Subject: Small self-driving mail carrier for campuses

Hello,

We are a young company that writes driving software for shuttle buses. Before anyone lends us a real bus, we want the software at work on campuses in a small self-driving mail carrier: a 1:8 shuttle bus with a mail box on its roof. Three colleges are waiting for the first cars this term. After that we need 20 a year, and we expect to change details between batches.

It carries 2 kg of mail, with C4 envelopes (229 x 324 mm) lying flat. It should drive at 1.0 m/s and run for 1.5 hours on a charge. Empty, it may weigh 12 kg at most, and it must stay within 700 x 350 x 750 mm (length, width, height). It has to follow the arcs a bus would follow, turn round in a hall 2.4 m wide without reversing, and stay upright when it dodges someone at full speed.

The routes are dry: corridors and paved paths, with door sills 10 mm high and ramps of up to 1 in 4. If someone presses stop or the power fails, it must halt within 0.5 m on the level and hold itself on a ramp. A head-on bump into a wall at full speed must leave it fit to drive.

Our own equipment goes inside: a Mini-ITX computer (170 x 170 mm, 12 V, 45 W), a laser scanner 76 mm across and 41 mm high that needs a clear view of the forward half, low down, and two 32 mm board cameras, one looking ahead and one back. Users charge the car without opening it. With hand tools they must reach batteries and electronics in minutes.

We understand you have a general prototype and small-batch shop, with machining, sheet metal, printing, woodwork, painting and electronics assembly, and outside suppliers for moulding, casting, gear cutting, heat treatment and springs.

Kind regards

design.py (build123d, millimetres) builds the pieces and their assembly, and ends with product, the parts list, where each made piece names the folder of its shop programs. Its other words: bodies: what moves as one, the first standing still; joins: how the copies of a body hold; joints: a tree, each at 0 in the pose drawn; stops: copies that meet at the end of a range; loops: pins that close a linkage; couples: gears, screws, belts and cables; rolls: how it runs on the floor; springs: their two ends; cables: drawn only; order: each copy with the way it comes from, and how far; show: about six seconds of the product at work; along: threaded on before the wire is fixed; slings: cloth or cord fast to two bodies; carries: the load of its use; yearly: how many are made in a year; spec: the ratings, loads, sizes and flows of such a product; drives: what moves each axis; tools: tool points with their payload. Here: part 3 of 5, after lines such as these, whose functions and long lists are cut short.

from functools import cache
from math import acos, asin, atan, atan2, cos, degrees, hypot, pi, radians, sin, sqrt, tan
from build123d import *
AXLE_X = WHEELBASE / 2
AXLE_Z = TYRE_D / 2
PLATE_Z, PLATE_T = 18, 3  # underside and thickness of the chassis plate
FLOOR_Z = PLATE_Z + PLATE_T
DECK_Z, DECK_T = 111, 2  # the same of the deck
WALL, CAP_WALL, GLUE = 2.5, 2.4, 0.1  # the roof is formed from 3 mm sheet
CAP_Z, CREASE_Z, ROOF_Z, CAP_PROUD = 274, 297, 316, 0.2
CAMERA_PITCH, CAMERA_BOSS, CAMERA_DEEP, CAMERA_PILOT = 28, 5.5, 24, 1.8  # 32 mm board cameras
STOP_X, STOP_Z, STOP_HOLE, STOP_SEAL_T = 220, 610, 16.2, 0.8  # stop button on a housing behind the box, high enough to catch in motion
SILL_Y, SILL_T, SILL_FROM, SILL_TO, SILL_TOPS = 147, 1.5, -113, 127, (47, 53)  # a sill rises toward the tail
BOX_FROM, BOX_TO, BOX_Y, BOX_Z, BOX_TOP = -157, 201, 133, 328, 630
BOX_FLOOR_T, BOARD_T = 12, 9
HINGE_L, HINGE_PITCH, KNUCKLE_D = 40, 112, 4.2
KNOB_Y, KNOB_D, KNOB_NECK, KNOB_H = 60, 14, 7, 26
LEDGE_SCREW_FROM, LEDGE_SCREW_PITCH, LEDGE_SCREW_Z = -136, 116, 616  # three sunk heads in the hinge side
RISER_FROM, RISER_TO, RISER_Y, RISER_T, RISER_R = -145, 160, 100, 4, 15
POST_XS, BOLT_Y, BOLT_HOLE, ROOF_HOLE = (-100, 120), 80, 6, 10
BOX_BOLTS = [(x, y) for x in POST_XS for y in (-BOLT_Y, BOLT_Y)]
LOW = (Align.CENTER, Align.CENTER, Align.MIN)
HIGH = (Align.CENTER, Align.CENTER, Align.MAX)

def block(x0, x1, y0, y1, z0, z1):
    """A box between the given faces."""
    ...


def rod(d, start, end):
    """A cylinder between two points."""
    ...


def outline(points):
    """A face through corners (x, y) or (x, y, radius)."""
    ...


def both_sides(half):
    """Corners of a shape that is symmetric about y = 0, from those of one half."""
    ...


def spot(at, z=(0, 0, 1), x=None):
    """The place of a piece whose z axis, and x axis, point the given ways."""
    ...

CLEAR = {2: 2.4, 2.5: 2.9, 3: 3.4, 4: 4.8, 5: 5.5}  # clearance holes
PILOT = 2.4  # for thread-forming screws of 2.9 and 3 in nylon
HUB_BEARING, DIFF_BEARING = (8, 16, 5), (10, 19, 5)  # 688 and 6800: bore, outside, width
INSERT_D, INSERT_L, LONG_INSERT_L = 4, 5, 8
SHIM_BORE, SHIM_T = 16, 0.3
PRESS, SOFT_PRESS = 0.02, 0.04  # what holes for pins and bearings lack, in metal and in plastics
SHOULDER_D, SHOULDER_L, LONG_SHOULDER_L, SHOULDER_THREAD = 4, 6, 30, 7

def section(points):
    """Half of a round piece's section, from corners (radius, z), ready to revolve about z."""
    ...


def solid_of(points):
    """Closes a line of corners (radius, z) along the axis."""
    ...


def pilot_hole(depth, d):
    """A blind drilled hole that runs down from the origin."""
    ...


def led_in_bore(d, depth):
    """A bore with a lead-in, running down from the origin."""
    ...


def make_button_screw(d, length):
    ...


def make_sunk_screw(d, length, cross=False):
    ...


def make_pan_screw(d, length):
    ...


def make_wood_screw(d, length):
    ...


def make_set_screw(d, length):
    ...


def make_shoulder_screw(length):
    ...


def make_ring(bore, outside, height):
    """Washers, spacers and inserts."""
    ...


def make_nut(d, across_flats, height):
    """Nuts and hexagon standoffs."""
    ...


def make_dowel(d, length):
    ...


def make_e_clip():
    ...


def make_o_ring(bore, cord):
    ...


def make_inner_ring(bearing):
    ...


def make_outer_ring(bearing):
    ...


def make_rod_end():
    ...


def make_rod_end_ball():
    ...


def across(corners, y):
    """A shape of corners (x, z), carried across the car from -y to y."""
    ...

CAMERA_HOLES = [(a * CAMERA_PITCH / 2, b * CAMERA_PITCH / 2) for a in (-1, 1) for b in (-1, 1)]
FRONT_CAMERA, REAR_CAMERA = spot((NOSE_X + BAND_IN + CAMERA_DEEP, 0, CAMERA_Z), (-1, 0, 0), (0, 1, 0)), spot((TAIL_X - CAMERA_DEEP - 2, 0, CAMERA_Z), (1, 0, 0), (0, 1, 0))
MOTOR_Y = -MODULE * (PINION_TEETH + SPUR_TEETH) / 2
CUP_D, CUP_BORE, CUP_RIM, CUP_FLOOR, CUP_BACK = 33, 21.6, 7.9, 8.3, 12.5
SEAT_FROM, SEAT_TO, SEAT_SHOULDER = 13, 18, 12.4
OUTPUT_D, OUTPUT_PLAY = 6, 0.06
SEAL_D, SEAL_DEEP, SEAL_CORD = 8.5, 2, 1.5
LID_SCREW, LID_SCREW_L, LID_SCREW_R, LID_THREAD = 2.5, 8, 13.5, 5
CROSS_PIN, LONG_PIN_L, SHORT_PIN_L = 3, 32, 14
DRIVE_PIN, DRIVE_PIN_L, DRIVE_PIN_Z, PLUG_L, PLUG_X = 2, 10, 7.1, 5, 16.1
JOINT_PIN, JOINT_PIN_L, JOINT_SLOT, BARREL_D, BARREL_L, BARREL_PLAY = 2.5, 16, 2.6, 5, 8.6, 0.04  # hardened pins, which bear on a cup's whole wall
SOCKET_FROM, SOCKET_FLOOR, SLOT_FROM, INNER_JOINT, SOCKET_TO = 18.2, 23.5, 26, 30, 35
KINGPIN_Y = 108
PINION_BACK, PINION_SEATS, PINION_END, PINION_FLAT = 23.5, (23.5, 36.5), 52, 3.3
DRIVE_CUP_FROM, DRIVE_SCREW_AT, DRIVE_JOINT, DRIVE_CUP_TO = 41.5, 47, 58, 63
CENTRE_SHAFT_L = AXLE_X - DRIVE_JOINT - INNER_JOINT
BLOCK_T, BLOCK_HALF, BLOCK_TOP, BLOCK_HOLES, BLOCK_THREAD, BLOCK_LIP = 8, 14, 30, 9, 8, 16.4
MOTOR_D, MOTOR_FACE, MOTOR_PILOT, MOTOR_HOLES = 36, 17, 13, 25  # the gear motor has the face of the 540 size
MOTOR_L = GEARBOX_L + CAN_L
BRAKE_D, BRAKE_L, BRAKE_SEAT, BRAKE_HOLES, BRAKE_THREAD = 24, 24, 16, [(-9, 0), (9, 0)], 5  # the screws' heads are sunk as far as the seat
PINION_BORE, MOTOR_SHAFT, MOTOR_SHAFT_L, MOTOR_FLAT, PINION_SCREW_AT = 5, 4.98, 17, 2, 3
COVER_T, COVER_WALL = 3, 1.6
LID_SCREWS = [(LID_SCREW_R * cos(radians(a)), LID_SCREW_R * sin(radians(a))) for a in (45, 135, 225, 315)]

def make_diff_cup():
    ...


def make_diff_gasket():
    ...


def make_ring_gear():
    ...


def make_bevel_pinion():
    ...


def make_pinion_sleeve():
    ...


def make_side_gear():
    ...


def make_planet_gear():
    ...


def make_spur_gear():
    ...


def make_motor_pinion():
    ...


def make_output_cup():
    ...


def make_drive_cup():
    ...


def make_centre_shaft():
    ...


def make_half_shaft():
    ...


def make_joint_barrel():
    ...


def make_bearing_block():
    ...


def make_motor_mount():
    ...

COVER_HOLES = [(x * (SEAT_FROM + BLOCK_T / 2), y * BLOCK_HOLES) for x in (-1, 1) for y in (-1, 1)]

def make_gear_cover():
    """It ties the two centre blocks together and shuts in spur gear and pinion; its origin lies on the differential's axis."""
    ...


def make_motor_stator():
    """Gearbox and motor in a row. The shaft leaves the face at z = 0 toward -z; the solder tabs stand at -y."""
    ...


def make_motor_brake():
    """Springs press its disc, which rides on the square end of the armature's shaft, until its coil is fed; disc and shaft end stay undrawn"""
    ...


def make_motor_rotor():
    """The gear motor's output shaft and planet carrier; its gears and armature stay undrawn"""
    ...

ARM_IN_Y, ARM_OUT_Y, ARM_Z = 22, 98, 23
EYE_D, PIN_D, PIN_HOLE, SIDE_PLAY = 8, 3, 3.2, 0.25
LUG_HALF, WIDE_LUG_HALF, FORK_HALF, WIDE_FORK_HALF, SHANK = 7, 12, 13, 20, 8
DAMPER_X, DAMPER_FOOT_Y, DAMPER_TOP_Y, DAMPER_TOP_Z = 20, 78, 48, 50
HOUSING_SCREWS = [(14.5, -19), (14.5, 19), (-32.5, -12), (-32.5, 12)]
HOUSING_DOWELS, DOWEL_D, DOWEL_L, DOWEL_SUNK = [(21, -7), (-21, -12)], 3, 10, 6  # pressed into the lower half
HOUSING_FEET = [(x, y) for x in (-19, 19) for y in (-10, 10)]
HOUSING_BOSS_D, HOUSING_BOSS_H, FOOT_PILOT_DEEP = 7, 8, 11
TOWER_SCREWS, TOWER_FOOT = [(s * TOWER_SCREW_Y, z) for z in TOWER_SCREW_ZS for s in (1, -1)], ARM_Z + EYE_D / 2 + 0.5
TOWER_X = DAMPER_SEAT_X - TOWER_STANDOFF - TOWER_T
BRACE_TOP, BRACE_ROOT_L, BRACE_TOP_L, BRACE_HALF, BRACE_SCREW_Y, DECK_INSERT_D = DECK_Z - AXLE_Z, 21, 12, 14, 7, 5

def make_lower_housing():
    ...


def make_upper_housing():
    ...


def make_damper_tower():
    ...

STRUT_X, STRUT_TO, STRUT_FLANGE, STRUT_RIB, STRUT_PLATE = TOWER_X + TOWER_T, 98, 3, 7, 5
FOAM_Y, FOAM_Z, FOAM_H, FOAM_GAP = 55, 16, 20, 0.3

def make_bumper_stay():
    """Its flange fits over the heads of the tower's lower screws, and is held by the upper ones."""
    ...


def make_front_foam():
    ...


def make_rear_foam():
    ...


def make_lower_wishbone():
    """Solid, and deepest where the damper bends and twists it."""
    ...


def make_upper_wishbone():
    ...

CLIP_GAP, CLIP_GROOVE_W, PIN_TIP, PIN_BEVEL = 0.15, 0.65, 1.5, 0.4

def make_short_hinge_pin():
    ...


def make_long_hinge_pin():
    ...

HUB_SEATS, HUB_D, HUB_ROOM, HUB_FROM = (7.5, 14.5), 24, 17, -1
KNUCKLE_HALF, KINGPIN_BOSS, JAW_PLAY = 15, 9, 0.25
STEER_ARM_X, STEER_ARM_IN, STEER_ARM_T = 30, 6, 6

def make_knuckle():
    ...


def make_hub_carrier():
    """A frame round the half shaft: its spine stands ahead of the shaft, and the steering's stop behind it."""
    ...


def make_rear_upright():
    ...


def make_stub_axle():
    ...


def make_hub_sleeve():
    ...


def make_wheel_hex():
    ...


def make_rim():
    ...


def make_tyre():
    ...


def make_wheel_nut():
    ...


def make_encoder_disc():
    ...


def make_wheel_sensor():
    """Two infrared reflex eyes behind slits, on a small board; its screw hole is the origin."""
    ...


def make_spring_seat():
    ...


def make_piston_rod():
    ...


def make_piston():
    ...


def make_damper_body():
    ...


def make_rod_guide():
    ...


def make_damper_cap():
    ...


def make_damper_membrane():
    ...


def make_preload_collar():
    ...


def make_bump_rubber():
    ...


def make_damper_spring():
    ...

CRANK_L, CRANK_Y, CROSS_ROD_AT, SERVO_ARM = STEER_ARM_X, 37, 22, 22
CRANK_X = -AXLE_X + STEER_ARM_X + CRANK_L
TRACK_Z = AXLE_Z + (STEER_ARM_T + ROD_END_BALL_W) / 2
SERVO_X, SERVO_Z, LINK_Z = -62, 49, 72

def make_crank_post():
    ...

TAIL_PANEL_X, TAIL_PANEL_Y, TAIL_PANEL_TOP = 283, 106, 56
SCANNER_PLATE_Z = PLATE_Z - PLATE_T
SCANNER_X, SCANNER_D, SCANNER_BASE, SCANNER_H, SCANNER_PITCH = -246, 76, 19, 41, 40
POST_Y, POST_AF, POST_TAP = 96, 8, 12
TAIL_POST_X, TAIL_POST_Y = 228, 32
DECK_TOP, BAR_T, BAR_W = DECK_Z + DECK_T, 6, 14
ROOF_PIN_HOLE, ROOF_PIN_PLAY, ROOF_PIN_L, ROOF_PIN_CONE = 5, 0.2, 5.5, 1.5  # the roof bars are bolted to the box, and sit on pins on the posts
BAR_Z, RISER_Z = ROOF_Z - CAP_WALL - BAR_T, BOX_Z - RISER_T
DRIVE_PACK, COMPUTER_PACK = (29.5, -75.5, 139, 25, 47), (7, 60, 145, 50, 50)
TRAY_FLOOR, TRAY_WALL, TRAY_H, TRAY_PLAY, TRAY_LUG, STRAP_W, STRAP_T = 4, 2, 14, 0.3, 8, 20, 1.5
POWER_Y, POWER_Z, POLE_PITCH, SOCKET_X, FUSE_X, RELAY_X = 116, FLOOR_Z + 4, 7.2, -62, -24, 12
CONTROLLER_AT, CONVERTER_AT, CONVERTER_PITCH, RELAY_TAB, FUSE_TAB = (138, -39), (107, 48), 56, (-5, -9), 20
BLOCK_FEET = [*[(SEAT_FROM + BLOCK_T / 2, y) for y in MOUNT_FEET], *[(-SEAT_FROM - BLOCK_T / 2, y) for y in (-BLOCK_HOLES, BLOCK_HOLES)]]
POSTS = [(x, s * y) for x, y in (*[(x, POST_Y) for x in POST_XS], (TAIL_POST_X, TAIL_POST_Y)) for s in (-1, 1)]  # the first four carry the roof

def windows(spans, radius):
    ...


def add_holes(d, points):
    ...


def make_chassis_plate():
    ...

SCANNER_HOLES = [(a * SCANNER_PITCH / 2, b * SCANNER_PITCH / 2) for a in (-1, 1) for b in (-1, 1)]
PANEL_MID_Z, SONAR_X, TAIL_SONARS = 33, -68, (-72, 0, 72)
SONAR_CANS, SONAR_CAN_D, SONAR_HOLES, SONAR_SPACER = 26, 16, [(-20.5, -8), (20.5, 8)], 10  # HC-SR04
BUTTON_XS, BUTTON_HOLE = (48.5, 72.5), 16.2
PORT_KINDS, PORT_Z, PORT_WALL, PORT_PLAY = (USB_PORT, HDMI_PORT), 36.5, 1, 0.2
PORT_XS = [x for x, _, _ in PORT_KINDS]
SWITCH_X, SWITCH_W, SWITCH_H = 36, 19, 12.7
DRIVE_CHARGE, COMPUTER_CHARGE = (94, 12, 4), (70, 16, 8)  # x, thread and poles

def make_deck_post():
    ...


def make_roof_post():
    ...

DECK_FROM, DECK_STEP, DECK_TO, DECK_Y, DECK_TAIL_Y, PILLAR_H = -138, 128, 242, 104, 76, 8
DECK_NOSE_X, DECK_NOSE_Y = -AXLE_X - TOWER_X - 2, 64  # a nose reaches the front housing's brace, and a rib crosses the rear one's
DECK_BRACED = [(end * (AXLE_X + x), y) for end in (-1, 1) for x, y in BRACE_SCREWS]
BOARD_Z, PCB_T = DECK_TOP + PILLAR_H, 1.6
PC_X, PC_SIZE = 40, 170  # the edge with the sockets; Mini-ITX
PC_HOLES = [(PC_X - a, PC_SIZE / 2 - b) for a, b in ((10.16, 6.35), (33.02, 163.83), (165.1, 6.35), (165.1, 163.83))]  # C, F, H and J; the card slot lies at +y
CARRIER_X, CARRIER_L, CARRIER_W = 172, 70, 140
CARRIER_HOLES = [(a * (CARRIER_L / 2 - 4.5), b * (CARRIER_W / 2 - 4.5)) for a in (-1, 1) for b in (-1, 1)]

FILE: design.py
PILLARS = [*PC_HOLES, *[(CARRIER_X + x, y) for x, y in CARRIER_HOLES]]
GROMMETS, GROMMET_HOLE, GROMMET_BORE = [(110, -66), (110, -36), (110, 40), (224, 0)], 20, 15
DECK_WINDOWS = [(-116, -64, -86, 86), (-54, -2, -86, 86), (14, 78, -68, 68), (40, 72, 78, 94), (20, 92, -94, -78), (134, 204, -56, -BRACE_HALF),
                (134, 204, BRACE_HALF, 56)]


def make_deck():
    with BuildPart() as deck:
        with BuildSketch():
            add(outline(both_sides([(DECK_NOSE_X, BRACE_HALF, 6), (DECK_FROM, DECK_NOSE_Y, 20), (DECK_FROM, DECK_Y, 8), (DECK_STEP, DECK_Y, 6),
                                    (DECK_STEP + 10, DECK_TAIL_Y, 6), (DECK_TO - 32, DECK_TAIL_Y, 8), (DECK_TO, TAIL_POST_Y + 4, 10)])))
            add(windows(DECK_WINDOWS, 8), mode=Mode.SUBTRACT)
        extrude(amount=DECK_T)
        add_holes(CLEAR[4], [*POSTS, *DECK_BRACED])
        add_holes(CLEAR[3], PILLARS)
        add_holes(GROMMET_HOLE, GROMMETS)
    return deck.part


def make_roof_bar():
    with BuildPart() as bar:
        with BuildSketch():
            RectangleRounded(BAR_W, 2 * POST_Y + BAR_W, 4)
        extrude(amount=BAR_T)
        add_holes(5, [(0, -BOLT_Y), (0, BOLT_Y)])
        with Locations(*[spot((0, y, 0), (0, 0, -1)) for y in (-POST_Y, POST_Y)]):
            add(led_in_bore(ROOF_PIN_HOLE, BAR_T), mode=Mode.SUBTRACT)
    return bar.part


SPACER_D, SPACER_H, SPIGOT_D, SPIGOT_L = 16, RISER_Z - ROOF_Z + CAP_WALL, ROOF_HOLE - 0.4, CAP_WALL + 0.1  # the spigot bears on the bar, so the roof isn't crushed
ROOF_SPACER = [(SPIGOT_D / 2, 0), (SPIGOT_D / 2, SPIGOT_L), (SPACER_D / 2, SPIGOT_L), (SPACER_D / 2, SPACER_H - 0.4), (SPACER_D / 2 - 0.4, SPACER_H)]


def make_roof_spacer():
    with BuildPart() as spacer:
        revolve(solid_of(ROOF_SPACER))
        Hole(CLEAR[5] / 2)
    return spacer.part


def make_riser():
    rail = 7
    stations = (RISER_FROM, *POST_XS, RISER_TO)
    with BuildPart() as riser:
        with BuildSketch():
            with Locations(((RISER_FROM + RISER_TO) / 2, 0)):
                RectangleRounded(RISER_TO - RISER_FROM, 2 * RISER_Y, RISER_R)
            add(windows([(x0 + rail, x1 - rail, rail - RISER_Y, RISER_Y - rail) for x0, x1 in zip(stations, stations[1:])], 8), mode=Mode.SUBTRACT)
        extrude(amount=RISER_T)
        add_holes(CLEAR[5], BOX_BOLTS)
    return riser.part


# ================================================================ box
WALL_Z = BOX_Z + BOX_FLOOR_T
BOX_X, BOX_L, WALL_H = (BOX_FROM + BOX_TO) / 2, BOX_TO - BOX_FROM, BOX_TOP - WALL_Z
INSIDE_L, INSIDE_Y = BOX_L - 2 * BOARD_T, BOX_Y - BOARD_T
TONGUE_T, TONGUE_L, GROOVE_W, GROOVE_DEEP, FOOT_TONGUE, CUTTER_R = BOARD_T / 2, 4.2, BOARD_T / 2 + 0.1, BOARD_T / 2, 310, 2.5
GROOVE_Y = INSIDE_Y + TONGUE_T / 2
FLOOR_RECESS, RECESS_DEEP = (INSIDE_L - 2, 2 * GROOVE_Y + GROOVE_W, 8), 7
END_RECESS, END_RECESS_DEEP = (2 * INSIDE_Y - 24, WALL_H - 36, 8), 3.5  # it takes weight off the top of the car
LID_GAP, KNOB_FOOT, KNOB_THREAD, M4_HOLE = 0.7, 12, 9, 4.5
LEDGE_H, LEDGE_SCREW, LEDGE_PILOT, LEDGE_HOLE = 14, 3, 2, 3.2  # a ledge carries the lid along its hinges
HINGE_Y, HINGE_Z, LEAF_T, HINGE_PIN = 0.5 - INSIDE_Y, BOX_TOP + KNUCKLE_D / 2, 1, 2.2
FIXED_LEAF, MOVING_LEAF, FIXED_HOLE, MOVING_HOLE, LEAF_HOLES = 9, 15, 5, 10, (-13, 13)  # from the pin, and along it
HINGE_XS = [k * HINGE_PITCH for k in (-1, 0, 1)]
WOOD_PILOT, EDGE_PILOT_DEEP, LID_PILOT_DEEP = 1.7, 16, 7
LID_RANGE, LID_Z = 110, BOX_TOP - BOARD_T
STAY_X, STAY_Y, STAY_Z, STAY_TAB = 2 + STRAP_W / 2 - INSIDE_L / 2, 76, 600, 12  # a strap from the lid to the far side holds the lid open
STAY_SCREW, STAY_PILOT, STAY_PILOT_DEEP, STAY_WASHER_T = 3.5, 2.5, 7.5, 0.8


def make_box_floor():
    with BuildPart() as floor:
        Box(BOX_L, 2 * BOX_Y, BOX_FLOOR_T, align=LOW)
        with BuildSketch(Plane.XY.offset(BOX_FLOOR_T)):  # the sides' tongues stand in this recess
            RectangleRounded(*FLOOR_RECESS)
        extrude(amount=-RECESS_DEEP, mode=Mode.SUBTRACT)
        with Locations(*[(x - BOX_X, y, BOX_FLOOR_T) for x, y in BOX_BOLTS]):
            Hole(BOLT_HOLE / 2, BOX_FLOOR_T)
    return floor.part


SIDE_HALF = [(FOOT_TONGUE / 2, -TONGUE_L), (FOOT_TONGUE / 2, 0, CUTTER_R), (INSIDE_L / 2 + TONGUE_L, 0), (INSIDE_L / 2 + TONGUE_L, WALL_H)]
SIDE_OUTLINE = [*SIDE_HALF, *[(-x, *rest) for x, *rest in reversed(SIDE_HALF)]]


def add_box_side():
    """The inner face lies at z = 0."""
    extrude(outline(SIDE_OUTLINE), TONGUE_T)
    add(block(-INSIDE_L / 2, INSIDE_L / 2, 0, WALL_H, 0, BOARD_T))


SIDE_STAY_HOLE, LID_STAY_HOLE = (-STAY_X, STAY_Z - WALL_Z, 0), (STAY_X, STAY_Y, 0)


def make_far_side():
    with BuildPart() as side:
        add_box_side()
        with Locations(SIDE_STAY_HOLE):
            Hole(M4_HOLE / 2)
    return side.part


EDGE_PILOTS = [(x + along, WALL_H, BOARD_T / 2) for x in HINGE_XS for along in LEAF_HOLES]
LEDGE_HOLES = [(LEDGE_SCREW_FROM + k * LEDGE_SCREW_PITCH - BOX_X, LEDGE_SCREW_Z - WALL_Z) for k in range(3)]


def make_hinge_side():
    with BuildPart() as side:
        add_box_side()
        with Locations(*[spot(at, (0, 1, 0)) for at in EDGE_PILOTS]):
            add(pilot_hole(EDGE_PILOT_DEEP, WOOD_PILOT), mode=Mode.SUBTRACT)
        with Locations(*[(x, y, BOARD_T) for x, y in LEDGE_HOLES]):
            CounterSinkHole(LEDGE_HOLE / 2, LEDGE_SCREW, BOARD_T, counter_sink_angle=90)
    return side.part


LEDGE_L, LEDGE_MIDDLE = INSIDE_L - 2, (0, LID_Z - WALL_Z - LEDGE_H / 2, -BOARD_T / 2)


def make_lid_ledge():
    """It is drawn where it lies on the hinge side's inner face."""
    with BuildPart() as ledge:
        with Locations(LEDGE_MIDDLE):
            Box(LEDGE_L, LEDGE_H, BOARD_T)
        with Locations(*LEDGE_HOLES):
            Hole(LEDGE_PILOT / 2)
    return ledge.part

def make_box_end():
    """The outer face lies at z = 0."""
    with BuildPart() as end:
        add(block(-BOX_Y, BOX_Y, 0, WALL_H, 0, BOARD_T))
        add([block(s * GROOVE_Y - GROOVE_W / 2, s * GROOVE_Y + GROOVE_W / 2, 0, WALL_H, BOARD_T - GROOVE_DEEP, BOARD_T) for s in (1, -1)], mode=Mode.SUBTRACT)
        add(block(-GROOVE_Y, GROOVE_Y, WALL_H - BOARD_T, WALL_H, BOARD_T - GROOVE_DEEP, BOARD_T), mode=Mode.SUBTRACT)
        with BuildSketch(Plane.XY.offset(BOARD_T)):
            with Locations((0, WALL_H / 2)):
                RectangleRounded(*END_RECESS)
        extrude(amount=-END_RECESS_DEEP, mode=Mode.SUBTRACT)
    return end.part


STOP_HALF, STOP_SCREWS = 20, [(y, z) for y in (-14, 14) for z in (370, 540)]  # the screws' heads lie in the end's recess, clear of the mail


def make_tail_end():
    """The box end that carries the stop button's housing."""
    with BuildPart() as end:
        add(make_box_end())
        add([rod(PIN_HOLE, (y, z - WALL_Z, 0), (y, z - WALL_Z, BOARD_T)) for y, z in STOP_SCREWS], mode=Mode.SUBTRACT)
    return end.part


def make_stop_housing():
    """A channel that is open toward the box; the stop button stands on top, and its lead runs down inside."""
    foot = ROOF_Z + 1

    def channel(inset):
        y = STOP_HALF - inset
        return outline(both_sides([(BOX_TO - inset, y), (STOP_X + 16 - inset, y, 6 - inset)]))

    with BuildPart() as housing:
        extrude(Pos(Z=foot) * channel(0), STOP_Z - foot)
        extrude(Pos(Z=foot) * channel(WALL), STOP_Z - WALL - foot, mode=Mode.SUBTRACT)
        add([block(BOX_TO, BOX_TO + 11, y - 4, y + 4, z - 4, z + 4) for y, z in STOP_SCREWS])
        add([rod(PILOT, (BOX_TO, y, z), (BOX_TO + 9, y, z)) for y, z in STOP_SCREWS], mode=Mode.SUBTRACT)
        with Locations((STOP_X, 0, STOP_Z)):
            Hole(STOP_HOLE / 2, WALL)
    return housing.part


LID_L, LID_W = INSIDE_L + 2 * (GROOVE_DEEP - LID_GAP), 2 * (INSIDE_Y - LID_GAP)
LID_PILOTS = [(x + along, HINGE_Y + MOVING_HOLE) for x in HINGE_XS for along in LEAF_HOLES]


def make_lid():
    with BuildPart() as lid:
        Box(LID_L, LID_W, BOARD_T, align=LOW)
        with Locations((0, KNOB_Y)):
            Hole(M4_HOLE / 2)
        with Locations(*[(x, y, BOARD_T) for x, y in LID_PILOTS]):
            add(pilot_hole(LID_PILOT_DEEP, WOOD_PILOT), mode=Mode.SUBTRACT)
        add(spot(LID_STAY_HOLE, (0, 0, -1)) * pilot_hole(STAY_PILOT_DEEP, STAY_PILOT), mode=Mode.SUBTRACT)
    return lid.part


def make_lid_knob():
    neck, top = KNOB_NECK / 2, KNOB_D / 2
    with BuildPart() as knob:
        revolve(solid_of([(KNOB_FOOT / 2, 0), (KNOB_FOOT / 2, 1.5), (neck, 5, 3), (neck, KNOB_H - 11, 10), (top, KNOB_H - 1.5), (top, KNOB_H, 0.5)]))
        Hole(2, KNOB_THREAD)
    return knob.part


def make_lid_strap():
    """It hangs in a loop under the shut lid, and is taut at the end of the lid's range."""
    hinge = Vector(HINGE_Y, HINGE_Z)
    taut = (hinge + (Vector(STAY_Y, LID_Z) - hinge).rotate(Axis.Z, LID_RANGE) - Vector(INSIDE_Y, STAY_Z)).length
    near, t, bend = STAY_Y - STAY_TAB, STRAP_T, 4
    r = (INSIDE_Y - near) / 2 - 1
    foot = (STAY_TAB + LID_Z + INSIDE_Y - near + STAY_Z - (2 - pi / 2) * (bend + 2 * r) - taut) / 2
    with BuildPart() as strap:
        with BuildSketch(Plane.YZ):
            add(outline([(STAY_Y + STAY_TAB, LID_Z), (near, LID_Z, bend), (near, foot, r), (INSIDE_Y, foot, r), (INSIDE_Y, STAY_Z + STAY_TAB), (INSIDE_Y - t, STAY_Z + STAY_TAB),
                         (INSIDE_Y - t, foot + t, r - t), (near + t, foot + t, r - t), (near + t, LID_Z - t, bend - t), (STAY_Y + STAY_TAB, LID_Z - t)]))
        extrude(amount=STRAP_W / 2, both=True)
        add([rod(STAY_SCREW + 0.1, (0, STAY_Y, LID_Z), (0, STAY_Y, LID_Z - t)), rod(M4_HOLE, (0, INSIDE_Y, STAY_Z), (0, INSIDE_Y - t, STAY_Z))], mode=Mode.SUBTRACT)
    return strap.part


def hinge_leaf(side, reach, hole_at, knuckles):
    """The pin lies along x, above the origin."""
    r, pitch = KNUCKLE_D / 2, HINGE_L / 3
    with BuildPart() as leaf:
        add(block(-HINGE_L / 2, HINGE_L / 2, side * (r + 0.2), side * reach, 0, LEAF_T))
        for k in knuckles:
            half = pitch / 2 - (0 if k else 0.08)
            add([rod(KNUCKLE_D, (k * pitch - half, 0, r), (k * pitch + half, 0, r)), block(k * pitch - half, k * pitch + half, 0, side * (r + 0.2), 0, LEAF_T)])
        with Locations(*[(x, side * hole_at, LEAF_T) for x in LEAF_HOLES]):
            CounterSinkHole(1.52, 2.5, LEAF_T, counter_sink_angle=90)
        add(rod(HINGE_PIN + (0 if side < 0 else 0.06), (-HINGE_L / 2, 0, r), (HINGE_L / 2, 0, r)), mode=Mode.ADD if side < 0 else Mode.SUBTRACT)
    return leaf.part


def make_fixed_leaf():
    return hinge_leaf(-1, FIXED_LEAF, FIXED_HOLE, (-1, 1))


def make_moving_leaf():
    return hinge_leaf(1, MOVING_LEAF, MOVING_HOLE, (0,))


def make_pack(pack):
    with BuildPart() as cells:
        Box(*pack[2:], align=LOW)
        fillet(cells.edges().filter_by(Axis.X), 2)
    return cells.part


def make_strap(pack):
    """A hook-and-loop band round the pack and its tray's floor."""
    foot, top = STRAP_T + 0.3, TRAY_FLOOR + pack[4]
    with BuildPart() as strap:
        with BuildSketch(Plane.YZ):
            with Locations((0, (foot + top) / 2)):
                RectangleRounded(pack[3] + 2 * STRAP_T, top - foot + 2 * STRAP_T, STRAP_T)
                Rectangle(pack[3], top - foot, mode=Mode.SUBTRACT)
        extrude(amount=STRAP_W / 2, both=True)
    return strap.part


XT_W, XT_H, XT_L, XT_ENGAGED = 15.6, 8, 16, 7  # XT60


def xt_nose(grow):
    """The keyed nose of a power plug, along +x."""
    y, z = XT_W / 2 - 1.2 + grow, XT_H / 2 - 1.2 + grow
    return Solid.extrude(Plane.YZ * outline([(-y, -z), (y - 2, -z), (y, 2 - z), (y, z - 2), (y - 2, z), (-y, z)]), (XT_ENGAGED, 0, 0))


def make_power_socket():
    with BuildPart() as socket:
        add(block(0, XT_L, -XT_W / 2, XT_W / 2, -XT_H / 2, XT_H / 2))
        add(xt_nose(-PRESS / 2), mode=Mode.SUBTRACT)
    return socket.part


def make_power_plug():
    with BuildPart() as plug:
        add([block(-XT_L / 2, 0, -XT_W / 2, XT_W / 2, -XT_H / 2 + 0.2, XT_H / 2 - 0.2), xt_nose(0)])
    return plug.part


CHARGE_FLANGE_T, CHARGE_THREAD, CHARGE_DEEP, SMALL_NUT_AF = 2, 9, 14, 15


def make_charge_socket(d, poles):
    """A round panel socket with a keyed insert and female contacts; its flange bears at z = 0."""
    with BuildPart() as socket:
        revolve(solid_of([(d / 2 - 1, -CHARGE_DEEP), (d / 2 - 1, -CHARGE_THREAD), (d / 2, -CHARGE_THREAD), (d / 2, 0), (d / 2 + 1.5, 0), (d / 2 + 1.5, CHARGE_FLANGE_T, 0.6)]))
        with BuildSketch(Plane.XY.offset(CHARGE_FLANGE_T)):
            Circle(d / 2 - 1)
            Circle(d / 2 - 2, mode=Mode.SUBTRACT)
            with Locations((0, d / 2 - 2)):
                Rectangle(1.2, 1.2)
            with PolarLocations(d / 2 - 3.8, poles, 180 / poles):
                Circle(0.6)
        extrude(amount=-7, mode=Mode.SUBTRACT)
    return socket.part


FUSE_L, FUSE_H, TAB_T = 28, 10, 2


def make_fuse_holder():
    """Its leads lie on the x axis, and the fuse under a cap toward +y."""
    with BuildPart() as holder:
        add([block(-FUSE_L / 2, FUSE_L / 2, -4, 6, 0, FUSE_H), block(-FUSE_L / 2 + 2, FUSE_L / 2 - 2, 6, 16, 0, FUSE_H - 1)])
        fillet(holder.edges().filter_by(Axis.Z), 0.9)
        add(block(0, FUSE_TAB + 4, 6, 14, 0, TAB_T))
        add_holes(CLEAR[3], [(FUSE_TAB, 10)])
    return holder.part


RELAY_L, RELAY_W, BLADE_L = 25, 28, 9
RELAY_BLADES = {"30": (0, 4), "87": (0, 23), "85": (-4, 14), "86": (4, 14)}  # y and z


def make_relay():
    """It lies on its side, with the blades toward -x."""
    with BuildPart() as relay:
        add(block(0, RELAY_L, -RELAY_W / 2, RELAY_W / 2, 0, RELAY_W))
        fillet(relay.edges().filter_by(Axis.X), 1.5)
        add([block(-BLADE_L, 0, y - 3.15, y + 3.15, z - 0.4, z + 0.4) for y, z in RELAY_BLADES.values() if not y])
        add([block(-BLADE_L, 0, y - 0.4, y + 0.4, z - 3.15, z + 3.15) for y, z in RELAY_BLADES.values() if y])
        add(block(RELAY_TAB[0] - 4, 2, RELAY_TAB[1] - 4, RELAY_TAB[1] + 4, 0, TAB_T))
        add(rod(CLEAR[3], (*RELAY_TAB, 0), (*RELAY_TAB, TAB_T)), mode=Mode.SUBTRACT)
    return relay.part


CONTROLLER_L, CONTROLLER_W, CONTROLLER_H = 34, 40, 22


def make_speed_controller():
    with BuildPart() as case:
        Box(CONTROLLER_L, CONTROLLER_W, CONTROLLER_H, align=LOW)
        fillet(case.edges().filter_by(Axis.Z), 2)
        with Locations((2, 4, CONTROLLER_H)):
            with GridLocations(3.5, 0, 5, 1):
                Box(1.5, 20, 7, align=LOW)  # fins
    return case.part


CONVERTER_L, CONVERTER_W, CONVERTER_H = 32, 46, 18


def make_converter():
    with BuildPart() as case:
        Box(CONVERTER_L, CONVERTER_W, CONVERTER_H, align=LOW)
        with Locations((0, 0, CONVERTER_H)):
            with GridLocations(4, 0, 7, 1):
                Box(2, CONVERTER_W, 3, align=HIGH, mode=Mode.SUBTRACT)
        with BuildSketch():
            SlotCenterToCenter(CONVERTER_PITCH, 9, rotation=90)
        extrude(amount=TAB_T)
        add_holes(CLEAR[3], [(0, s * CONVERTER_PITCH / 2) for s in (1, -1)])
    return case.part


SONAR_W, SONAR_H, SONAR_HEADER = 45, 20, 4


def make_sonar():
    """The board's front lies at z = 0, and its two transducers stand on it."""
    with BuildPart() as sonar:
        Box(SONAR_W, SONAR_H, PCB_T, align=HIGH)
        with GridLocations(SONAR_CANS, 0, 2, 1):
            Cylinder(SONAR_CAN_D / 2, SONAR_SPACER + SILL_T + 0.5, align=LOW)
        with Locations((0, 0, SONAR_SPACER + SILL_T + 0.5)):
            with GridLocations(SONAR_CANS, 0, 2, 1):
                Hole(SONAR_CAN_D / 2 - 1.6, 3)
        with Locations((0, SONAR_H / 2 - 2, -PCB_T)):
            Box(10, 2.5, SONAR_HEADER, align=HIGH)
        add_holes(CLEAR[2] - 0.2, SONAR_HOLES)
    return sonar.part


def make_sonar_gauze():
    with BuildPart() as gauze:
        Cylinder(SONAR_CAN_D / 2 - 1.6, 2.5, align=LOW)
    return gauze.part


PANEL_NUT_AF = 19
BUTTON_D, BUTTON_HEAD, BUTTON_CAP, BUTTON_TRAVEL, BUTTON_THREAD, BUTTON_DEEP, TAG_L = 16, 18, 12, 2, 15, 26, 6  # M16 x 1


def make_button_body():
    with BuildPart() as body:
        revolve(solid_of([(BUTTON_D / 2 - 1, -BUTTON_DEEP), (BUTTON_D / 2 - 1, -BUTTON_THREAD), (BUTTON_D / 2, -BUTTON_THREAD), (BUTTON_D / 2, 0), (BUTTON_HEAD / 2, 0),
                          (BUTTON_HEAD / 2, 1.2), (BUTTON_HEAD / 2 - 0.8, 2), (BUTTON_CAP / 2 + 0.05, 2), (BUTTON_CAP / 2 + 0.05, -8 - BUTTON_TRAVEL)]))
        with Locations((0, 0, -BUTTON_DEEP)):
            with GridLocations(6, 0, 2, 1):
                Box(0.5, 2.8, TAG_L, align=HIGH)
    return body.part


def make_button_cap():
    with BuildPart() as cap:
        revolve(solid_of([(BUTTON_CAP / 2, -8), (BUTTON_CAP / 2, 2.3, 0.3), (0, 2.3)]))
    return cap.part


STOP_DEEP, STOP_HIGH, STOP_TRAVEL, STOP_FLANGE = 28, 22, 4, 20


def make_stop_body():
    with BuildPart() as body:
        revolve(solid_of([(7.5, -STOP_DEEP), (7.5, -10), (BUTTON_D / 2, -10), (BUTTON_D / 2, 0), (STOP_FLANGE / 2, 0), (STOP_FLANGE / 2, 5, 1.2), (6.55, 5), (6.55, -4 - STOP_TRAVEL)]))
        with Locations((0, 0, -STOP_DEEP)):
            with GridLocations(8, 0, 2, 1):
                Box(0.5, 2.8, TAG_L, align=HIGH)
    return body.part


def make_stop_head():
    with BuildPart() as head:
        revolve(solid_of([(6.5, -4), (6.5, 10), (15, 10, 1.5), (15, STOP_HIGH, 7), (0, STOP_HIGH)]))
    return head.part


PORT_W, PORT_DEEP, PORT_EAR, PORT_NUT, MOUTH_DEEP = 10, 28, 2.5, 5, 9
PORT_NOSE = SILL_T + 1.8  # the nose stands through the sill and beyond the screws' heads, so that no plug's grip meets them
HDMI_KEY, USB_TONGUE, HDMI_TONGUE = 1.4, (1, 1.84, 11.1), (0, 1.2, 10.25)  # the mouth's cut corners; a tongue's offset, thickness and width


def make_panel_port(kind, tongue, key=0):
    """A moulded socket with two nuts in its flange, whose face lies at z = 0."""
    _, pitch, (width, length) = kind
    with BuildPart() as port:
        with BuildSketch():
            RectangleRounded(PORT_W, pitch + 2 * PORT_EAR, 3)
        extrude(amount=-PORT_NUT - 2)
        Box(PORT_W, 18, PORT_DEEP, align=HIGH)
        with GridLocations(0, pitch, 1, 2):
            Hole(1.5, PORT_NUT)
        with BuildSketch():
            RectangleRounded(width + 2 * PORT_WALL, length + 2 * PORT_WALL, 0.5)
        extrude(amount=PORT_NOSE)
        with BuildSketch(Plane.XY.offset(PORT_NOSE)) as mouth:
            Rectangle(width, length)
            if key:
                chamfer(mouth.vertices().group_by(Axis.X)[0], key)
            with Locations((tongue[0], 0)):
                Rectangle(*tongue[1:], mode=Mode.SUBTRACT)
        extrude(amount=-MOUTH_DEEP, mode=Mode.SUBTRACT)
    return port.part


SWITCH_DEEP = 17


def make_main_switch():
    with BuildPart() as switch:
        Box(SWITCH_W, SWITCH_H, SWITCH_DEEP - TAG_L, align=HIGH)
        Box(SWITCH_W + 2, 15, 2, align=LOW)
        with BuildSketch(Plane.XZ):
            add(outline([(-8.3, 2), (8.3, 2), (8.3, 5), (0, 3.5), (-8.3, 3)]))
        extrude(amount=5, both=True)
        for s in (1, -1):  # barbs
            add(across([(s * SWITCH_W / 2, -SILL_T - 0.05), (s * (SWITCH_W / 2 + 0.6), -SILL_T - 0.05), (s * SWITCH_W / 2, -7)], 2.5))
        with Locations((0, 0, TAG_L - SWITCH_DEEP)):
            with GridLocations(7, 0, 2, 1):
                Box(0.8, 4.8, TAG_L, align=HIGH)
    return switch.part


def make_scanner_base():
    with BuildPart() as base:
        Cylinder(SCANNER_D / 2, SCANNER_BASE, align=LOW)
        chamfer(base.edges().filter_by(GeomType.CIRCLE), 1)
        with Locations((0, 0, SCANNER_BASE)):
            Hole(15.05, 12)
        add([rod(3, (x, y, 0), (x, y, 6)) for x, y in SCANNER_HOLES], mode=Mode.SUBTRACT)
    return base.part


def make_scanner_rotor():
    with BuildPart() as rotor:
        add(rod(30, (0, 0, SCANNER_BASE - 12), (0, 0, SCANNER_BASE + 0.5)))
    return rotor.part


def make_scanner_head():
    with BuildPart() as head:
        revolve(solid_of([(SCANNER_D / 2 - 1, SCANNER_BASE + 0.5), (SCANNER_D / 2 - 2, SCANNER_H, 4), (0, SCANNER_H)]))
        add([rod(d, (-SCANNER_D / 2, y, 29), (-SCANNER_D / 2 + 9, y, 29)) for d, y in ((12, -10), (8, 12))], mode=Mode.SUBTRACT)  # lens and laser
    return head.part


LENS_D = 14


def make_camera():
    """A board camera; the board's front lies at z = 0."""
    with BuildPart() as camera:
        Box(CAMERA_PITCH + 4, CAMERA_PITCH + 4, PCB_T, align=HIGH)
        Box(17, 17, 5, align=LOW)
        revolve(solid_of([(LENS_D / 2, 5), (LENS_D / 2, CAMERA_DEEP - 1), (LENS_D / 2 - 1.5, CAMERA_DEEP - 1), (LENS_D / 2 - 3, CAMERA_DEEP - 3)]))
        with Locations((0, 0, -PCB_T)):
            Box(10, 5, 4, align=HIGH)
        add_holes(CLEAR[2], CAMERA_HOLES)
    return camera.part


SINK_AT, SINK_W, SINK_H, FAN_W, FAN_T, FAN_PITCH = (-50, 10), 84, 26, 80, 15, 71.5
FAN_HOLES = [(a * FAN_PITCH / 2, b * FAN_PITCH / 2) for a in (-1, 1) for b in (-1, 1)]
PC_PORTS = {"screen": (-66, 8), "sill": (-66, 21), "carrier": (-20, 14), "rear camera": (5, 14)}  # y and z
PC_HEADERS = {"front camera": (-124, 10), "scanner": (-124, 30), "button": (16, -80), "supply": (24, 62), "fan": (-50, 66)}  # x and y
PLUG_W, PLUG_H, PLUG_IN, PLUG_GRIP, HEADER_H = 12, 4.5, 8, 20, 9
GRIP_W, GRIP_H = 20, 10  # moulded plugs pass no grommet: the sill's leads go round the deck's edge


def make_computer():
    with BuildPart() as pc:
        add(block(PC_X - PC_SIZE, PC_X, -PC_SIZE / 2, PC_SIZE / 2, 0, PCB_T))
        add([block(PC_X - 16, PC_X + 1, y - 8, y + 8, PCB_T, z + 5) for y, z in PC_PORTS.values()])
        add([block(PC_X + 1 - PLUG_IN, PC_X + 1, y - PLUG_W / 2, y + PLUG_W / 2, z - PLUG_H / 2, z + PLUG_H / 2) for y, z in PC_PORTS.values()], mode=Mode.SUBTRACT)
        add([block(x - 3, x + 3, y - 4, y + 4, PCB_T, HEADER_H) for x, y in PC_HEADERS.values()])
        add([block(x - 1.5, x + 1.5, -66, 66, PCB_T, 32) for x in (-112, -103)])  # memory
        add(block(-80, 0, -68, -46, PCB_T, 5))  # solid-state drive
        with Locations((*SINK_AT, PCB_T)):
            Box(SINK_W, SINK_W, SINK_H - PCB_T, align=LOW)
        with Locations((*SINK_AT, SINK_H)):
            with GridLocations(0, 5, 1, 13):
                Box(SINK_W, 3.5, SINK_H - 8, align=HIGH, mode=Mode.SUBTRACT)
            with Locations(*FAN_HOLES):
                Hole(1.5, 8)
        add_holes(4, PC_HOLES)
    return pc.part


def make_data_plug():
    with BuildPart() as plug:
        add(block(0, PLUG_GRIP, -GRIP_W / 2, GRIP_W / 2, -GRIP_H / 2, GRIP_H / 2))
        fillet(plug.edges().filter_by(Axis.X), 2)
        add(block(-PLUG_IN, 0, -PLUG_W / 2, PLUG_W / 2, -(PLUG_H + PRESS) / 2, (PLUG_H + PRESS) / 2))
    return plug.part


def make_fan_frame():
    with BuildPart() as frame:
        with BuildSketch():
            RectangleRounded(FAN_W, FAN_W, 4)
            Circle(FAN_W / 2 - 2, mode=Mode.SUBTRACT)
        extrude(amount=FAN_T)
        add([block(-FAN_W / 2, FAN_W / 2, -2, 2, 0, 2), block(-2, 2, -FAN_W / 2, FAN_W / 2, 0, 2), rod(32, (0, 0, 0), (0, 0, 2)), rod(8, (0, 0, 0), (0, 0, FAN_T - 2))])
        with Locations(*[(x, y, FAN_T) for x, y in FAN_HOLES]):
            Hole(CLEAR[3] / 2, FAN_T)
    return frame.part


def make_fan_rotor():
    with BuildPart() as rotor:
        with Locations((0, 0, FAN_T / 2 + 1)):
            with PolarLocations(25, 7):
                Box(22, 14, 1, rotation=(40, 0, 0))
        add(rod(32, (0, 0, 2.5), (0, 0, FAN_T - 0.5)))
        add(rod(8.06, (0, 0, 0), (0, 0, FAN_T - 2)), mode=Mode.SUBTRACT)
    return rotor.part


IMU_AT, IMU_SIZE, RECEIVER_AT, RECEIVER_SIZE = (100, 2), (27, 20, 6), (98, 76), (35, 22, 13)


def make_module(size):
    with BuildPart() as case:
        Box(*size, align=LOW)
        fillet(case.edges().filter_by(Axis.Z), 2)
    return case.part


def make_grommet():
    r, bore = GROMMET_HOLE / 2, GROMMET_BORE / 2
    with BuildPart() as grommet:
        revolve(section([(bore, -2), (r + 2.5, -2, 0.8), (r + 2.5, 0), (r, 0), (r, DECK_T), (r + 2.5, DECK_T), (r + 2.5, DECK_T + 2, 0.8), (bore, DECK_T + 2)]))
    return grommet.part


JST = {"XH": (2.5, 2.4), "PH": (2, 1.9), "VH": (3.96, 0)}  # pitch, and what the housing adds to the pins' length


def socket_row(x, gap, sockets):
    """JST sockets side by side, as name: (x, y, series, pins)."""
    lengths = [JST[series][0] * pins + JST[series][1] for series, pins in sockets.values()]
    start = -(sum(lengths) + gap * (len(lengths) - 1)) / 2
    return {name: (x, round(start + sum(lengths[:k]) + gap * k + lengths[k] / 2, 2), *kind) for k, (name, kind) in enumerate(sockets.items())}


# XH carries 5 and 6 V. Every lead with more has a plug that fits no other socket.
SOCKET_X_IN = CARRIER_L / 2 - 7
SOCKETS = {**socket_row(-SOCKET_X_IN, 1.2, {"left sonar": ("XH", 4), "servo": ("XH", 3), "speed controller": ("XH", 3), "relay": ("PH", 2), "brake": ("PH", 3),
                                            "run button": ("XH", 2), "inertial sensor": ("XH", 4), "packs": ("PH", 4), "right sonar": ("XH", 4), "supply": ("VH", 2),
                                            "receiver": ("XH", 4)}),
           **socket_row(SOCKET_X_IN, 6, {**{name: ("XH", 4) for name in ("left wheel", "tail sonar 1", "tail sonar 2", "tail sonar 3", "right wheel")}, "stop button": ("PH", 5)})}
NANO_USB_Y, CARRIER_R = -22, 3


def make_carrier_board():
    with BuildPart() as board:
        with BuildSketch():
            RectangleRounded(CARRIER_L, CARRIER_W, CARRIER_R)
        extrude(amount=PCB_T)
        add_holes(PIN_HOLE, CARRIER_HOLES)
    return board.part


# ================================================================ places
UP, DOWN, AFT, FORE, RIGHT, LEFT = (0, 0, 1), (0, 0, -1), (1, 0, 0), (-1, 0, 0), (0, 1, 0), (0, -1, 0)
ENDS = (-1, 1)  # front, rear
CORNERS = [(end, side) for end in ENDS for side in (-1, 1)]  # front left, front right, rear left, rear right
FRONT, REAR = CORNERS[:2], CORNERS[2:]


def point(place, x=0, y=0, z=0):
    return [round(v, 4) for v in (place * Pos(x, y, z)).position]


def way(place, x=0, y=0, z=1):
    return [round(a - b, 4) for a, b in zip(point(place, x, y, z), point(place))]


def corner(c, x, y, z):
    """A point at one corner of the car, from its axle's middle: x toward the nearer end, y outward."""
    return [c[0] * (AXLE_X + x), c[1] * y, AXLE_Z + z]


def lying(c, x, y, z):
    """Wishbones and hubs are the same on both sides, turned over."""
    return spot(corner(c, x, y, z), (0, 0, c[0] * c[1]), (c[0], 0, 0))


def on_wheel(c, z=0):
    return spot(corner(c, 0, KINGPIN_Y + z, 0), (0, c[1], 0), AFT)


def on_damper(c, z=0):
    foot, top = Vector(corner(c, DAMPER_X, DAMPER_FOOT_Y, -ARM_Z)), Vector(corner(c, DAMPER_X, DAMPER_TOP_Y, DAMPER_TOP_Z))
    return spot(foot, top - foot, AFT) * Pos(Z=z)


def on_pin(c, y, z, along=0):
    """Along a hinge pin from its middle."""
    return spot(corner(c, along, y, z), (-1 if along * c[0] < 0 else 1, 0, 0), (0, -c[1], 0))


AXLES = [Pos(end * AXLE_X, 0, AXLE_Z) * Rot(Z=90 - 90 * end) for end in ENDS]
PINIONS = [axle * spot((0, 0, 0), FORE, LEFT) for axle in AXLES]
DIFFS = [AXLES[0] * spot((0, 0, 0), RIGHT, FORE), spot((0, 0, AXLE_Z), AFT, LEFT), AXLES[1] * spot((0, 0, 0), RIGHT, FORE)]  # front, centre, rear
OUTPUTS = [diff * Rot(X=turn) for diff in DIFFS for turn in (0, 180)]  # through the lid, through the cup
PLANETS = [diff * Rot(Z=90 * k) * spot((0, 0, 0), AFT, RIGHT) for diff in DIFFS for k in range(4)]
CENTRE_SHAFTS = [spot((end * INNER_JOINT, 0, AXLE_Z), (end, 0, 0), RIGHT) for end in ENDS]
MOUNT, BEARING_BLOCK = spot((SEAT_FROM, 0, AXLE_Z), AFT, RIGHT), spot((-SEAT_FROM, 0, AXLE_Z), FORE, LEFT)
MOTOR, MOTOR_GEAR = spot((MOTOR_FACE, MOTOR_Y, AXLE_Z), AFT, LEFT) * Rot(Z=180), spot((0, MOTOR_Y, AXLE_Z), AFT, LEFT)
ACROSS = spot((0, JOINT_PIN_L / 2, 0), LEFT)  # a cross pin through a round piece
SHORT_PINS = [(ARM_IN_Y, ARM_Z), (ARM_OUT_Y, ARM_Z), (ARM_OUT_Y, -ARM_Z)]
CRANKS = [Pos(CRANK_X, side * CRANK_Y, 0) for side in (-1, 1)]
SERVO = Pos(SERVO_X, -CRANK_Y, SERVO_Z)
RODS = [((CRANK_X - CRANK_L, side * CRANK_Y, TRACK_Z), (CRANK_X - CRANK_L, side * (KINGPIN_Y - STEER_ARM_IN), TRACK_Z)) for side in (-1, 1)]
RODS.append(((SERVO_X, -CRANK_Y - SERVO_ARM, LINK_Z), (CRANK_X, -CRANK_Y - SERVO_ARM, LINK_Z)))  # two track rods and the servo's link
BALLS = [Vector(at) for ends in RODS for at in ends]
ROD_ENDS = [spot(a, Vector(a) - Vector(b), (Vector(a) - Vector(b)).cross(Vector(DOWN))) for ends in RODS for a, b in (ends, ends[::-1])]
TRACK_STUD, LINK_STUD = 35, 30

PANELS = [Pos(Y=-SILL_Y), Pos(Y=SILL_Y) * Rot(Z=180), Pos(X=TAIL_PANEL_X) * Rot(Z=90)]  # left, right, tail


def on_panel(k, x, z, depth=0):
    """A place on a panel, with its z axis pointing out of the car."""
    return PANELS[k] * spot((x, depth, z), LEFT, AFT)


SONARS = [on_panel(k, x, PANEL_MID_Z, SILL_T + SONAR_SPACER) for k, x in ((0, SONAR_X), (1, -SONAR_X), *[(2, x) for x in TAIL_SONARS])]
SONAR_FIXINGS = [place * Pos(x, y) for place in SONARS for x, y in SONAR_HOLES]
BUTTONS, PORTS = [on_panel(0, x, PANEL_MID_Z) for x in BUTTON_XS], [on_panel(0, x, PORT_Z, SILL_T) for x in PORT_XS]
CHARGE_SOCKETS = [on_panel(1, -x, PANEL_MID_Z) for x, _, _ in (DRIVE_CHARGE, COMPUTER_CHARGE)]
PACKS = [Pos(*pack[:2], FLOOR_Z) for pack in (DRIVE_PACK, COMPUTER_PACK)]
POWER_SOCKETS = [Pos(SOCKET_X, s * (POWER_Y - POLE_PITCH / 2), POWER_Z) for s in (-1, 1)]
FUSES = [Pos(FUSE_X, s * POWER_Y, FLOOR_Z) * Rot(Z=90 - 90 * s) for s in (-1, 1)]
SCANNER, FAN, CAMERAS = Pos(SCANNER_X, 0, PLATE_Z), Pos(*SINK_AT, BOARD_Z + SINK_H), (FRONT_CAMERA, REAR_CAMERA)
STAY_SCREWS = [spot((BOX_X + STAY_X, INSIDE_Y - STRAP_T, STAY_Z), LEFT), spot((BOX_X + STAY_X, STAY_Y, LID_Z - STRAP_T), DOWN)]
CAMERA_LEAD, WHEEL_LEAD, WHEEL_TIE_Y = 3.5, 2, 60  # two leads that are tied, and where on the upper wishbone
HINGES = [Pos(BOX_X + x, HINGE_Y, BOX_TOP) for x in HINGE_XS]
HINGE_SIDE, UNDER_KNOB = spot((BOX_X, -INSIDE_Y, WALL_Z), LEFT, AFT), spot((BOX_X, KNOB_Y, LID_Z), DOWN)


if __name__ == "__main__":
    diff_cup, gasket, ring_gear, side_gear, planet = make_diff_cup(), make_diff_gasket(), make_ring_gear(), make_side_gear(), make_planet_gear()
    output_cup, drive_cup, bevel_pinion, centre_shaft = make_output_cup(), make_drive_cup(), make_bevel_pinion(), make_centre_shaft()
    lower_housing, upper_housing, tower = make_lower_housing(), make_upper_housing(), make_damper_tower()
    lower_arm, upper_arm, short_pin, long_pin = make_lower_wishbone(), make_upper_wishbone(), make_short_hinge_pin(), make_long_hinge_pin()
    knuckle, carrier, upright, half_shaft, barrel, stub = make_knuckle(), make_hub_carrier(), make_rear_upright(), make_half_shaft(), make_joint_barrel(), make_stub_axle()
    wheel_hex, rim, tyre, wheel_nut, disc, wheel_sensor = make_wheel_hex(), make_rim(), make_tyre(), make_wheel_nut(), make_encoder_disc(), make_wheel_sensor()
    spring_seat, piston_rod, piston, damper, guide = make_spring_seat(), make_piston_rod(), make_piston(), make_damper_body(), make_rod_guide()
    damper_cap, membrane, collar, spring = make_damper_cap(), make_damper_membrane(), make_preload_collar(), make_damper_spring()
    crank_post, rod_end, ball, shoulder_screw, clip = make_crank_post(), make_rod_end(), make_rod_end_ball(), make_shoulder_screw(SHOULDER_L), make_e_clip()
    diff_inner, diff_outer, hub_inner, hub_outer = make_inner_ring(DIFF_BEARING), make_outer_ring(DIFF_BEARING), make_inner_ring(HUB_BEARING), make_outer_ring(HUB_BEARING)
    insert, m3_nut, joint_pin = make_ring(3, INSERT_D, -INSERT_L), make_nut(3, 5.5, 2.4), make_dowel(JOINT_PIN, JOINT_PIN_L)
    button = {size: make_button_screw(*size) for size in ((3, 5), (3, 6), (3, 8), (3, 10), (3, 12), (3, 20), (4, 10), (4, 16), (5, 30))}
    sunk = {size: make_sunk_screw(*size) for size in ((LID_SCREW, LID_SCREW_L), (3, PLUG_L), (3, 8), (3, 10), (4, 12))}
    pan = {size: make_pan_screw(*size) for size in ((2, 16), (2.2, 6.5), (2.9, 9.5), (2.9, 13), (2.9, 16))}
    bumper_stay, bump_rubber, long_shoulder_screw = make_bumper_stay(), make_bump_rubber(), make_shoulder_screw(LONG_SHOULDER_L)
    forming, pinion_sleeve, hub_sleeve = make_sunk_screw(3, 12, cross=True), make_pinion_sleeve(), make_hub_sleeve()
    deck_post, roof_post, roof_bar, roof_spacer, box_end = make_deck_post(), make_roof_post(), make_roof_bar(), make_roof_spacer(), make_box_end()
    sonar, gauze, camera, fuse_holder, data_plug, grommet = make_sonar(), make_sonar_gauze(), make_camera(), make_fuse_holder(), make_data_plug(), make_grommet()
    panel_nut, m2_nut, pillar, sonar_spacer = make_nut(BUTTON_D, PANEL_NUT_AF, 3), make_nut(2, 4, 1.6), make_nut(3, 5.5, PILLAR_H), make_ring(2.2, 4, SONAR_SPACER)
    fixed_leaf, moving_leaf, edge_screw, lid_screw = make_fixed_leaf(), make_moving_leaf(), make_wood_screw(2.5, 16), make_wood_screw(2.5, 8)
    assembly = Compound(children=[
        Pos(Z=PLATE_Z) * make_chassis_plate(),  # Chassis plate-1
        *[place * diff_cup for place in DIFFS],  # Differential cup
        *[place * Pos(Z=CUP_RIM) * gasket for place in DIFFS],  # Differential gasket
        *[place * ring_gear for place in DIFFS[::2]],  # Ring gear
        DIFFS[1] * make_spur_gear(),  # Spur gear-1
        *[place * Pos(x, y, CUP_BACK) * sunk[LID_SCREW, LID_SCREW_L] for place in DIFFS for x, y in LID_SCREWS],  # Differential screw
        *[place * spot((PLUG_X, 0, -DRIVE_PIN_Z), AFT) * sunk[3, PLUG_L] for place in DIFFS],  # Oil plug
        *[place * spot((-LONG_PIN_L / 2, 0, 0), AFT) * make_dowel(CROSS_PIN, LONG_PIN_L) for place in DIFFS],  # Long cross pin
        *[place * spot((0, s * (CROSS_PIN / 2 + 0.1), 0), (0, s, 0)) * make_dowel(CROSS_PIN, SHORT_PIN_L) for place in DIFFS for s in (1, -1)],  # Short cross pin
        *[place * planet for place in PLANETS],  # Planet gear
        *[place * side_gear for place in OUTPUTS],  # Side gear

        *[place * output_cup for place in OUTPUTS],  # Output cup
        *[place * spot((-DRIVE_PIN_L / 2, 0, DRIVE_PIN_Z), AFT) * make_dowel(DRIVE_PIN, DRIVE_PIN_L) for place in OUTPUTS],  # Drive pin
        *[place * Pos(Z=CUP_FLOOR + SEAL_DEEP - SEAL_CORD / 2) * make_o_ring(OUTPUT_D, SEAL_CORD) for place in OUTPUTS],  # Output seal
        *[place * Pos(Z=SEAT_FROM) * diff_inner for place in OUTPUTS],  # Differential bearing inner
        *[place * Pos(Z=SEAT_FROM) * diff_outer for place in OUTPUTS],  # Differential bearing outer
        *[place * Pos(Z=SEAT_TO) * make_ring(SHIM_BORE, DIFF_BEARING[1], SHIM_T) for place in (*OUTPUTS[:2], *OUTPUTS[4:])],  # Differential shim
        MOUNT * make_motor_mount(),  # Motor mount-1
        BEARING_BLOCK * make_bearing_block(),  # Bearing block-1
        Pos(Z=AXLE_Z) * make_gear_cover(),  # Gear cover-1
        *[Pos(x, y, AXLE_Z + BLOCK_TOP + COVER_T) * button[3, 10] for x, y in COVER_HOLES],  # Cover screw
        *[spot((x, y, PLATE_Z), DOWN) * sunk[3, 10] for x, y in BLOCK_FEET],  # Block screw
        MOTOR * make_motor_stator(),  # Motor stator-1
        MOTOR * Rot(Z=180) * make_motor_rotor(),  # Motor rotor-1
        MOTOR * Pos(Z=MOTOR_L) * make_motor_brake(),  # Motor brake-1
        *[MOTOR * Pos(x, y, MOTOR_L + BRAKE_SEAT) * make_pan_screw(2, 20) for x, y in BRAKE_HOLES],  # Brake screw
        *[spot((SEAT_FROM, MOTOR_Y, AXLE_Z + s * MOTOR_HOLES / 2), FORE) * sunk[3, 8] for s in (1, -1)],  # Motor screw
        MOTOR_GEAR * make_motor_pinion(),  # Motor pinion-1
        MOTOR_GEAR * spot((0, -MOTOR_FLAT - 4, PINION_SCREW_AT), LEFT) * make_set_screw(3, 4),  # Pinion grub screw-1
        *[place * centre_shaft for place in CENTRE_SHAFTS],  # Centre shaft
        *[place * Pos(Z=z) * ACROSS * joint_pin for place in CENTRE_SHAFTS for z in (0, CENTRE_SHAFT_L)],  # Centre shaft pin
        *[place * bevel_pinion for place in PINIONS],  # Bevel pinion
        *[place * Pos(Z=z) * hub_inner for place in PINIONS for z in PINION_SEATS],  # Pinion bearing inner
        *[place * Pos(Z=z) * hub_outer for place in PINIONS for z in PINION_SEATS],  # Pinion bearing outer
        *[place * Pos(Z=PINION_SEATS[0] + HUB_BEARING[2]) * pinion_sleeve for place in PINIONS],  # Pinion sleeve
        *[place * drive_cup for place in PINIONS],  # Drive cup
        *[place * spot((0, PINION_FLAT + 4, DRIVE_SCREW_AT), RIGHT) * make_set_screw(4, 4) for place in PINIONS],  # Cup grub screw
        *[place * lower_housing for place in AXLES],  # Lower housing
        *[place * upper_housing for place in AXLES],  # Upper housing
        *[place * Pos(x, y, -DOWEL_SUNK) * make_dowel(DOWEL_D, DOWEL_L) for place in AXLES for x, y in HOUSING_DOWELS],  # Housing dowel
        *[place * Pos(x, y, HOUSING_BOSS_H) * pan[2.9, 16] for place in AXLES for x, y in HOUSING_SCREWS],  # Housing screw
        *[spot((end * AXLE_X + x, y, SCANNER_PLATE_Z if end < 0 else PLATE_Z), DOWN) * forming for end in ENDS for x, y in HOUSING_FEET],  # Axle screw
        *[place * spot((TOWER_X, 0, 0), AFT, RIGHT) * tower for place in AXLES],  # Damper tower
        *[place * spot((STRUT_X, y, z), AFT) * pan[2.9, 13] for place in AXLES for y, z in TOWER_SCREWS[:2]],  # Tower screw
        *[place * bumper_stay for place in AXLES],  # Bumper stay
        *[place * spot((STRUT_X + STRUT_FLANGE, y, z), AFT) * pan[2.9, 16] for place in AXLES for y, z in TOWER_SCREWS[2:]],  # Bumper stay screw
        Pos(Z=AXLE_Z + FOAM_Z) * make_front_foam(),  # Front foam-1
        Pos(Z=AXLE_Z + FOAM_Z) * make_rear_foam(),  # Rear foam-1
        *[lying(c, 0, ARM_IN_Y, -ARM_Z) * lower_arm for c in CORNERS],  # Lower wishbone
        *[lying(c, 0, ARM_IN_Y, ARM_Z) * upper_arm for c in CORNERS],  # Upper wishbone
        *[on_pin(c, ARM_IN_Y, -ARM_Z) * long_pin for c in CORNERS],  # Long hinge pin
        *[on_pin(c, y, z) * short_pin for c in CORNERS for y, z in SHORT_PINS],  # Short hinge pin
        *[on_pin(c, ARM_IN_Y, -ARM_Z, s * (WIDE_FORK_HALF + CLIP_GAP)) * clip for c in CORNERS for s in (1, -1)],  # Long pin clip
        *[on_pin(c, y, z, s * (FORK_HALF + CLIP_GAP)) * clip for c in CORNERS for y, z in SHORT_PINS for s in (1, -1)],  # Short pin clip
        *[lying(c, 0, KINGPIN_Y, 0) * carrier for c in FRONT],  # Hub carrier
        *[lying(c, 0, KINGPIN_Y, 0) * knuckle for c in FRONT],  # Knuckle
        *[spot(corner(c, 0, KINGPIN_Y, s * KNUCKLE_HALF), (0, 0, s)) * insert for c in FRONT for s in (1, -1)],  # Kingpin insert
        *[spot(corner(c, 0, KINGPIN_Y, s * KNUCKLE_HALF), (0, 0, s)) * shoulder_screw for c in FRONT for s in (1, -1)],  # Kingpin
        *[lying(c, 0, KINGPIN_Y, 0) * upright for c in REAR],  # Rear upright
        *[on_wheel(c, z) * hub_inner for c in CORNERS for z in HUB_SEATS],  # Hub bearing inner
        *[on_wheel(c, z) * hub_outer for c in CORNERS for z in HUB_SEATS],  # Hub bearing outer
        *[on_wheel(c, HUB_SEATS[0] + HUB_BEARING[2]) * hub_sleeve for c in CORNERS],  # Hub sleeve
        *[on_wheel(c) * stub for c in CORNERS],  # Stub axle
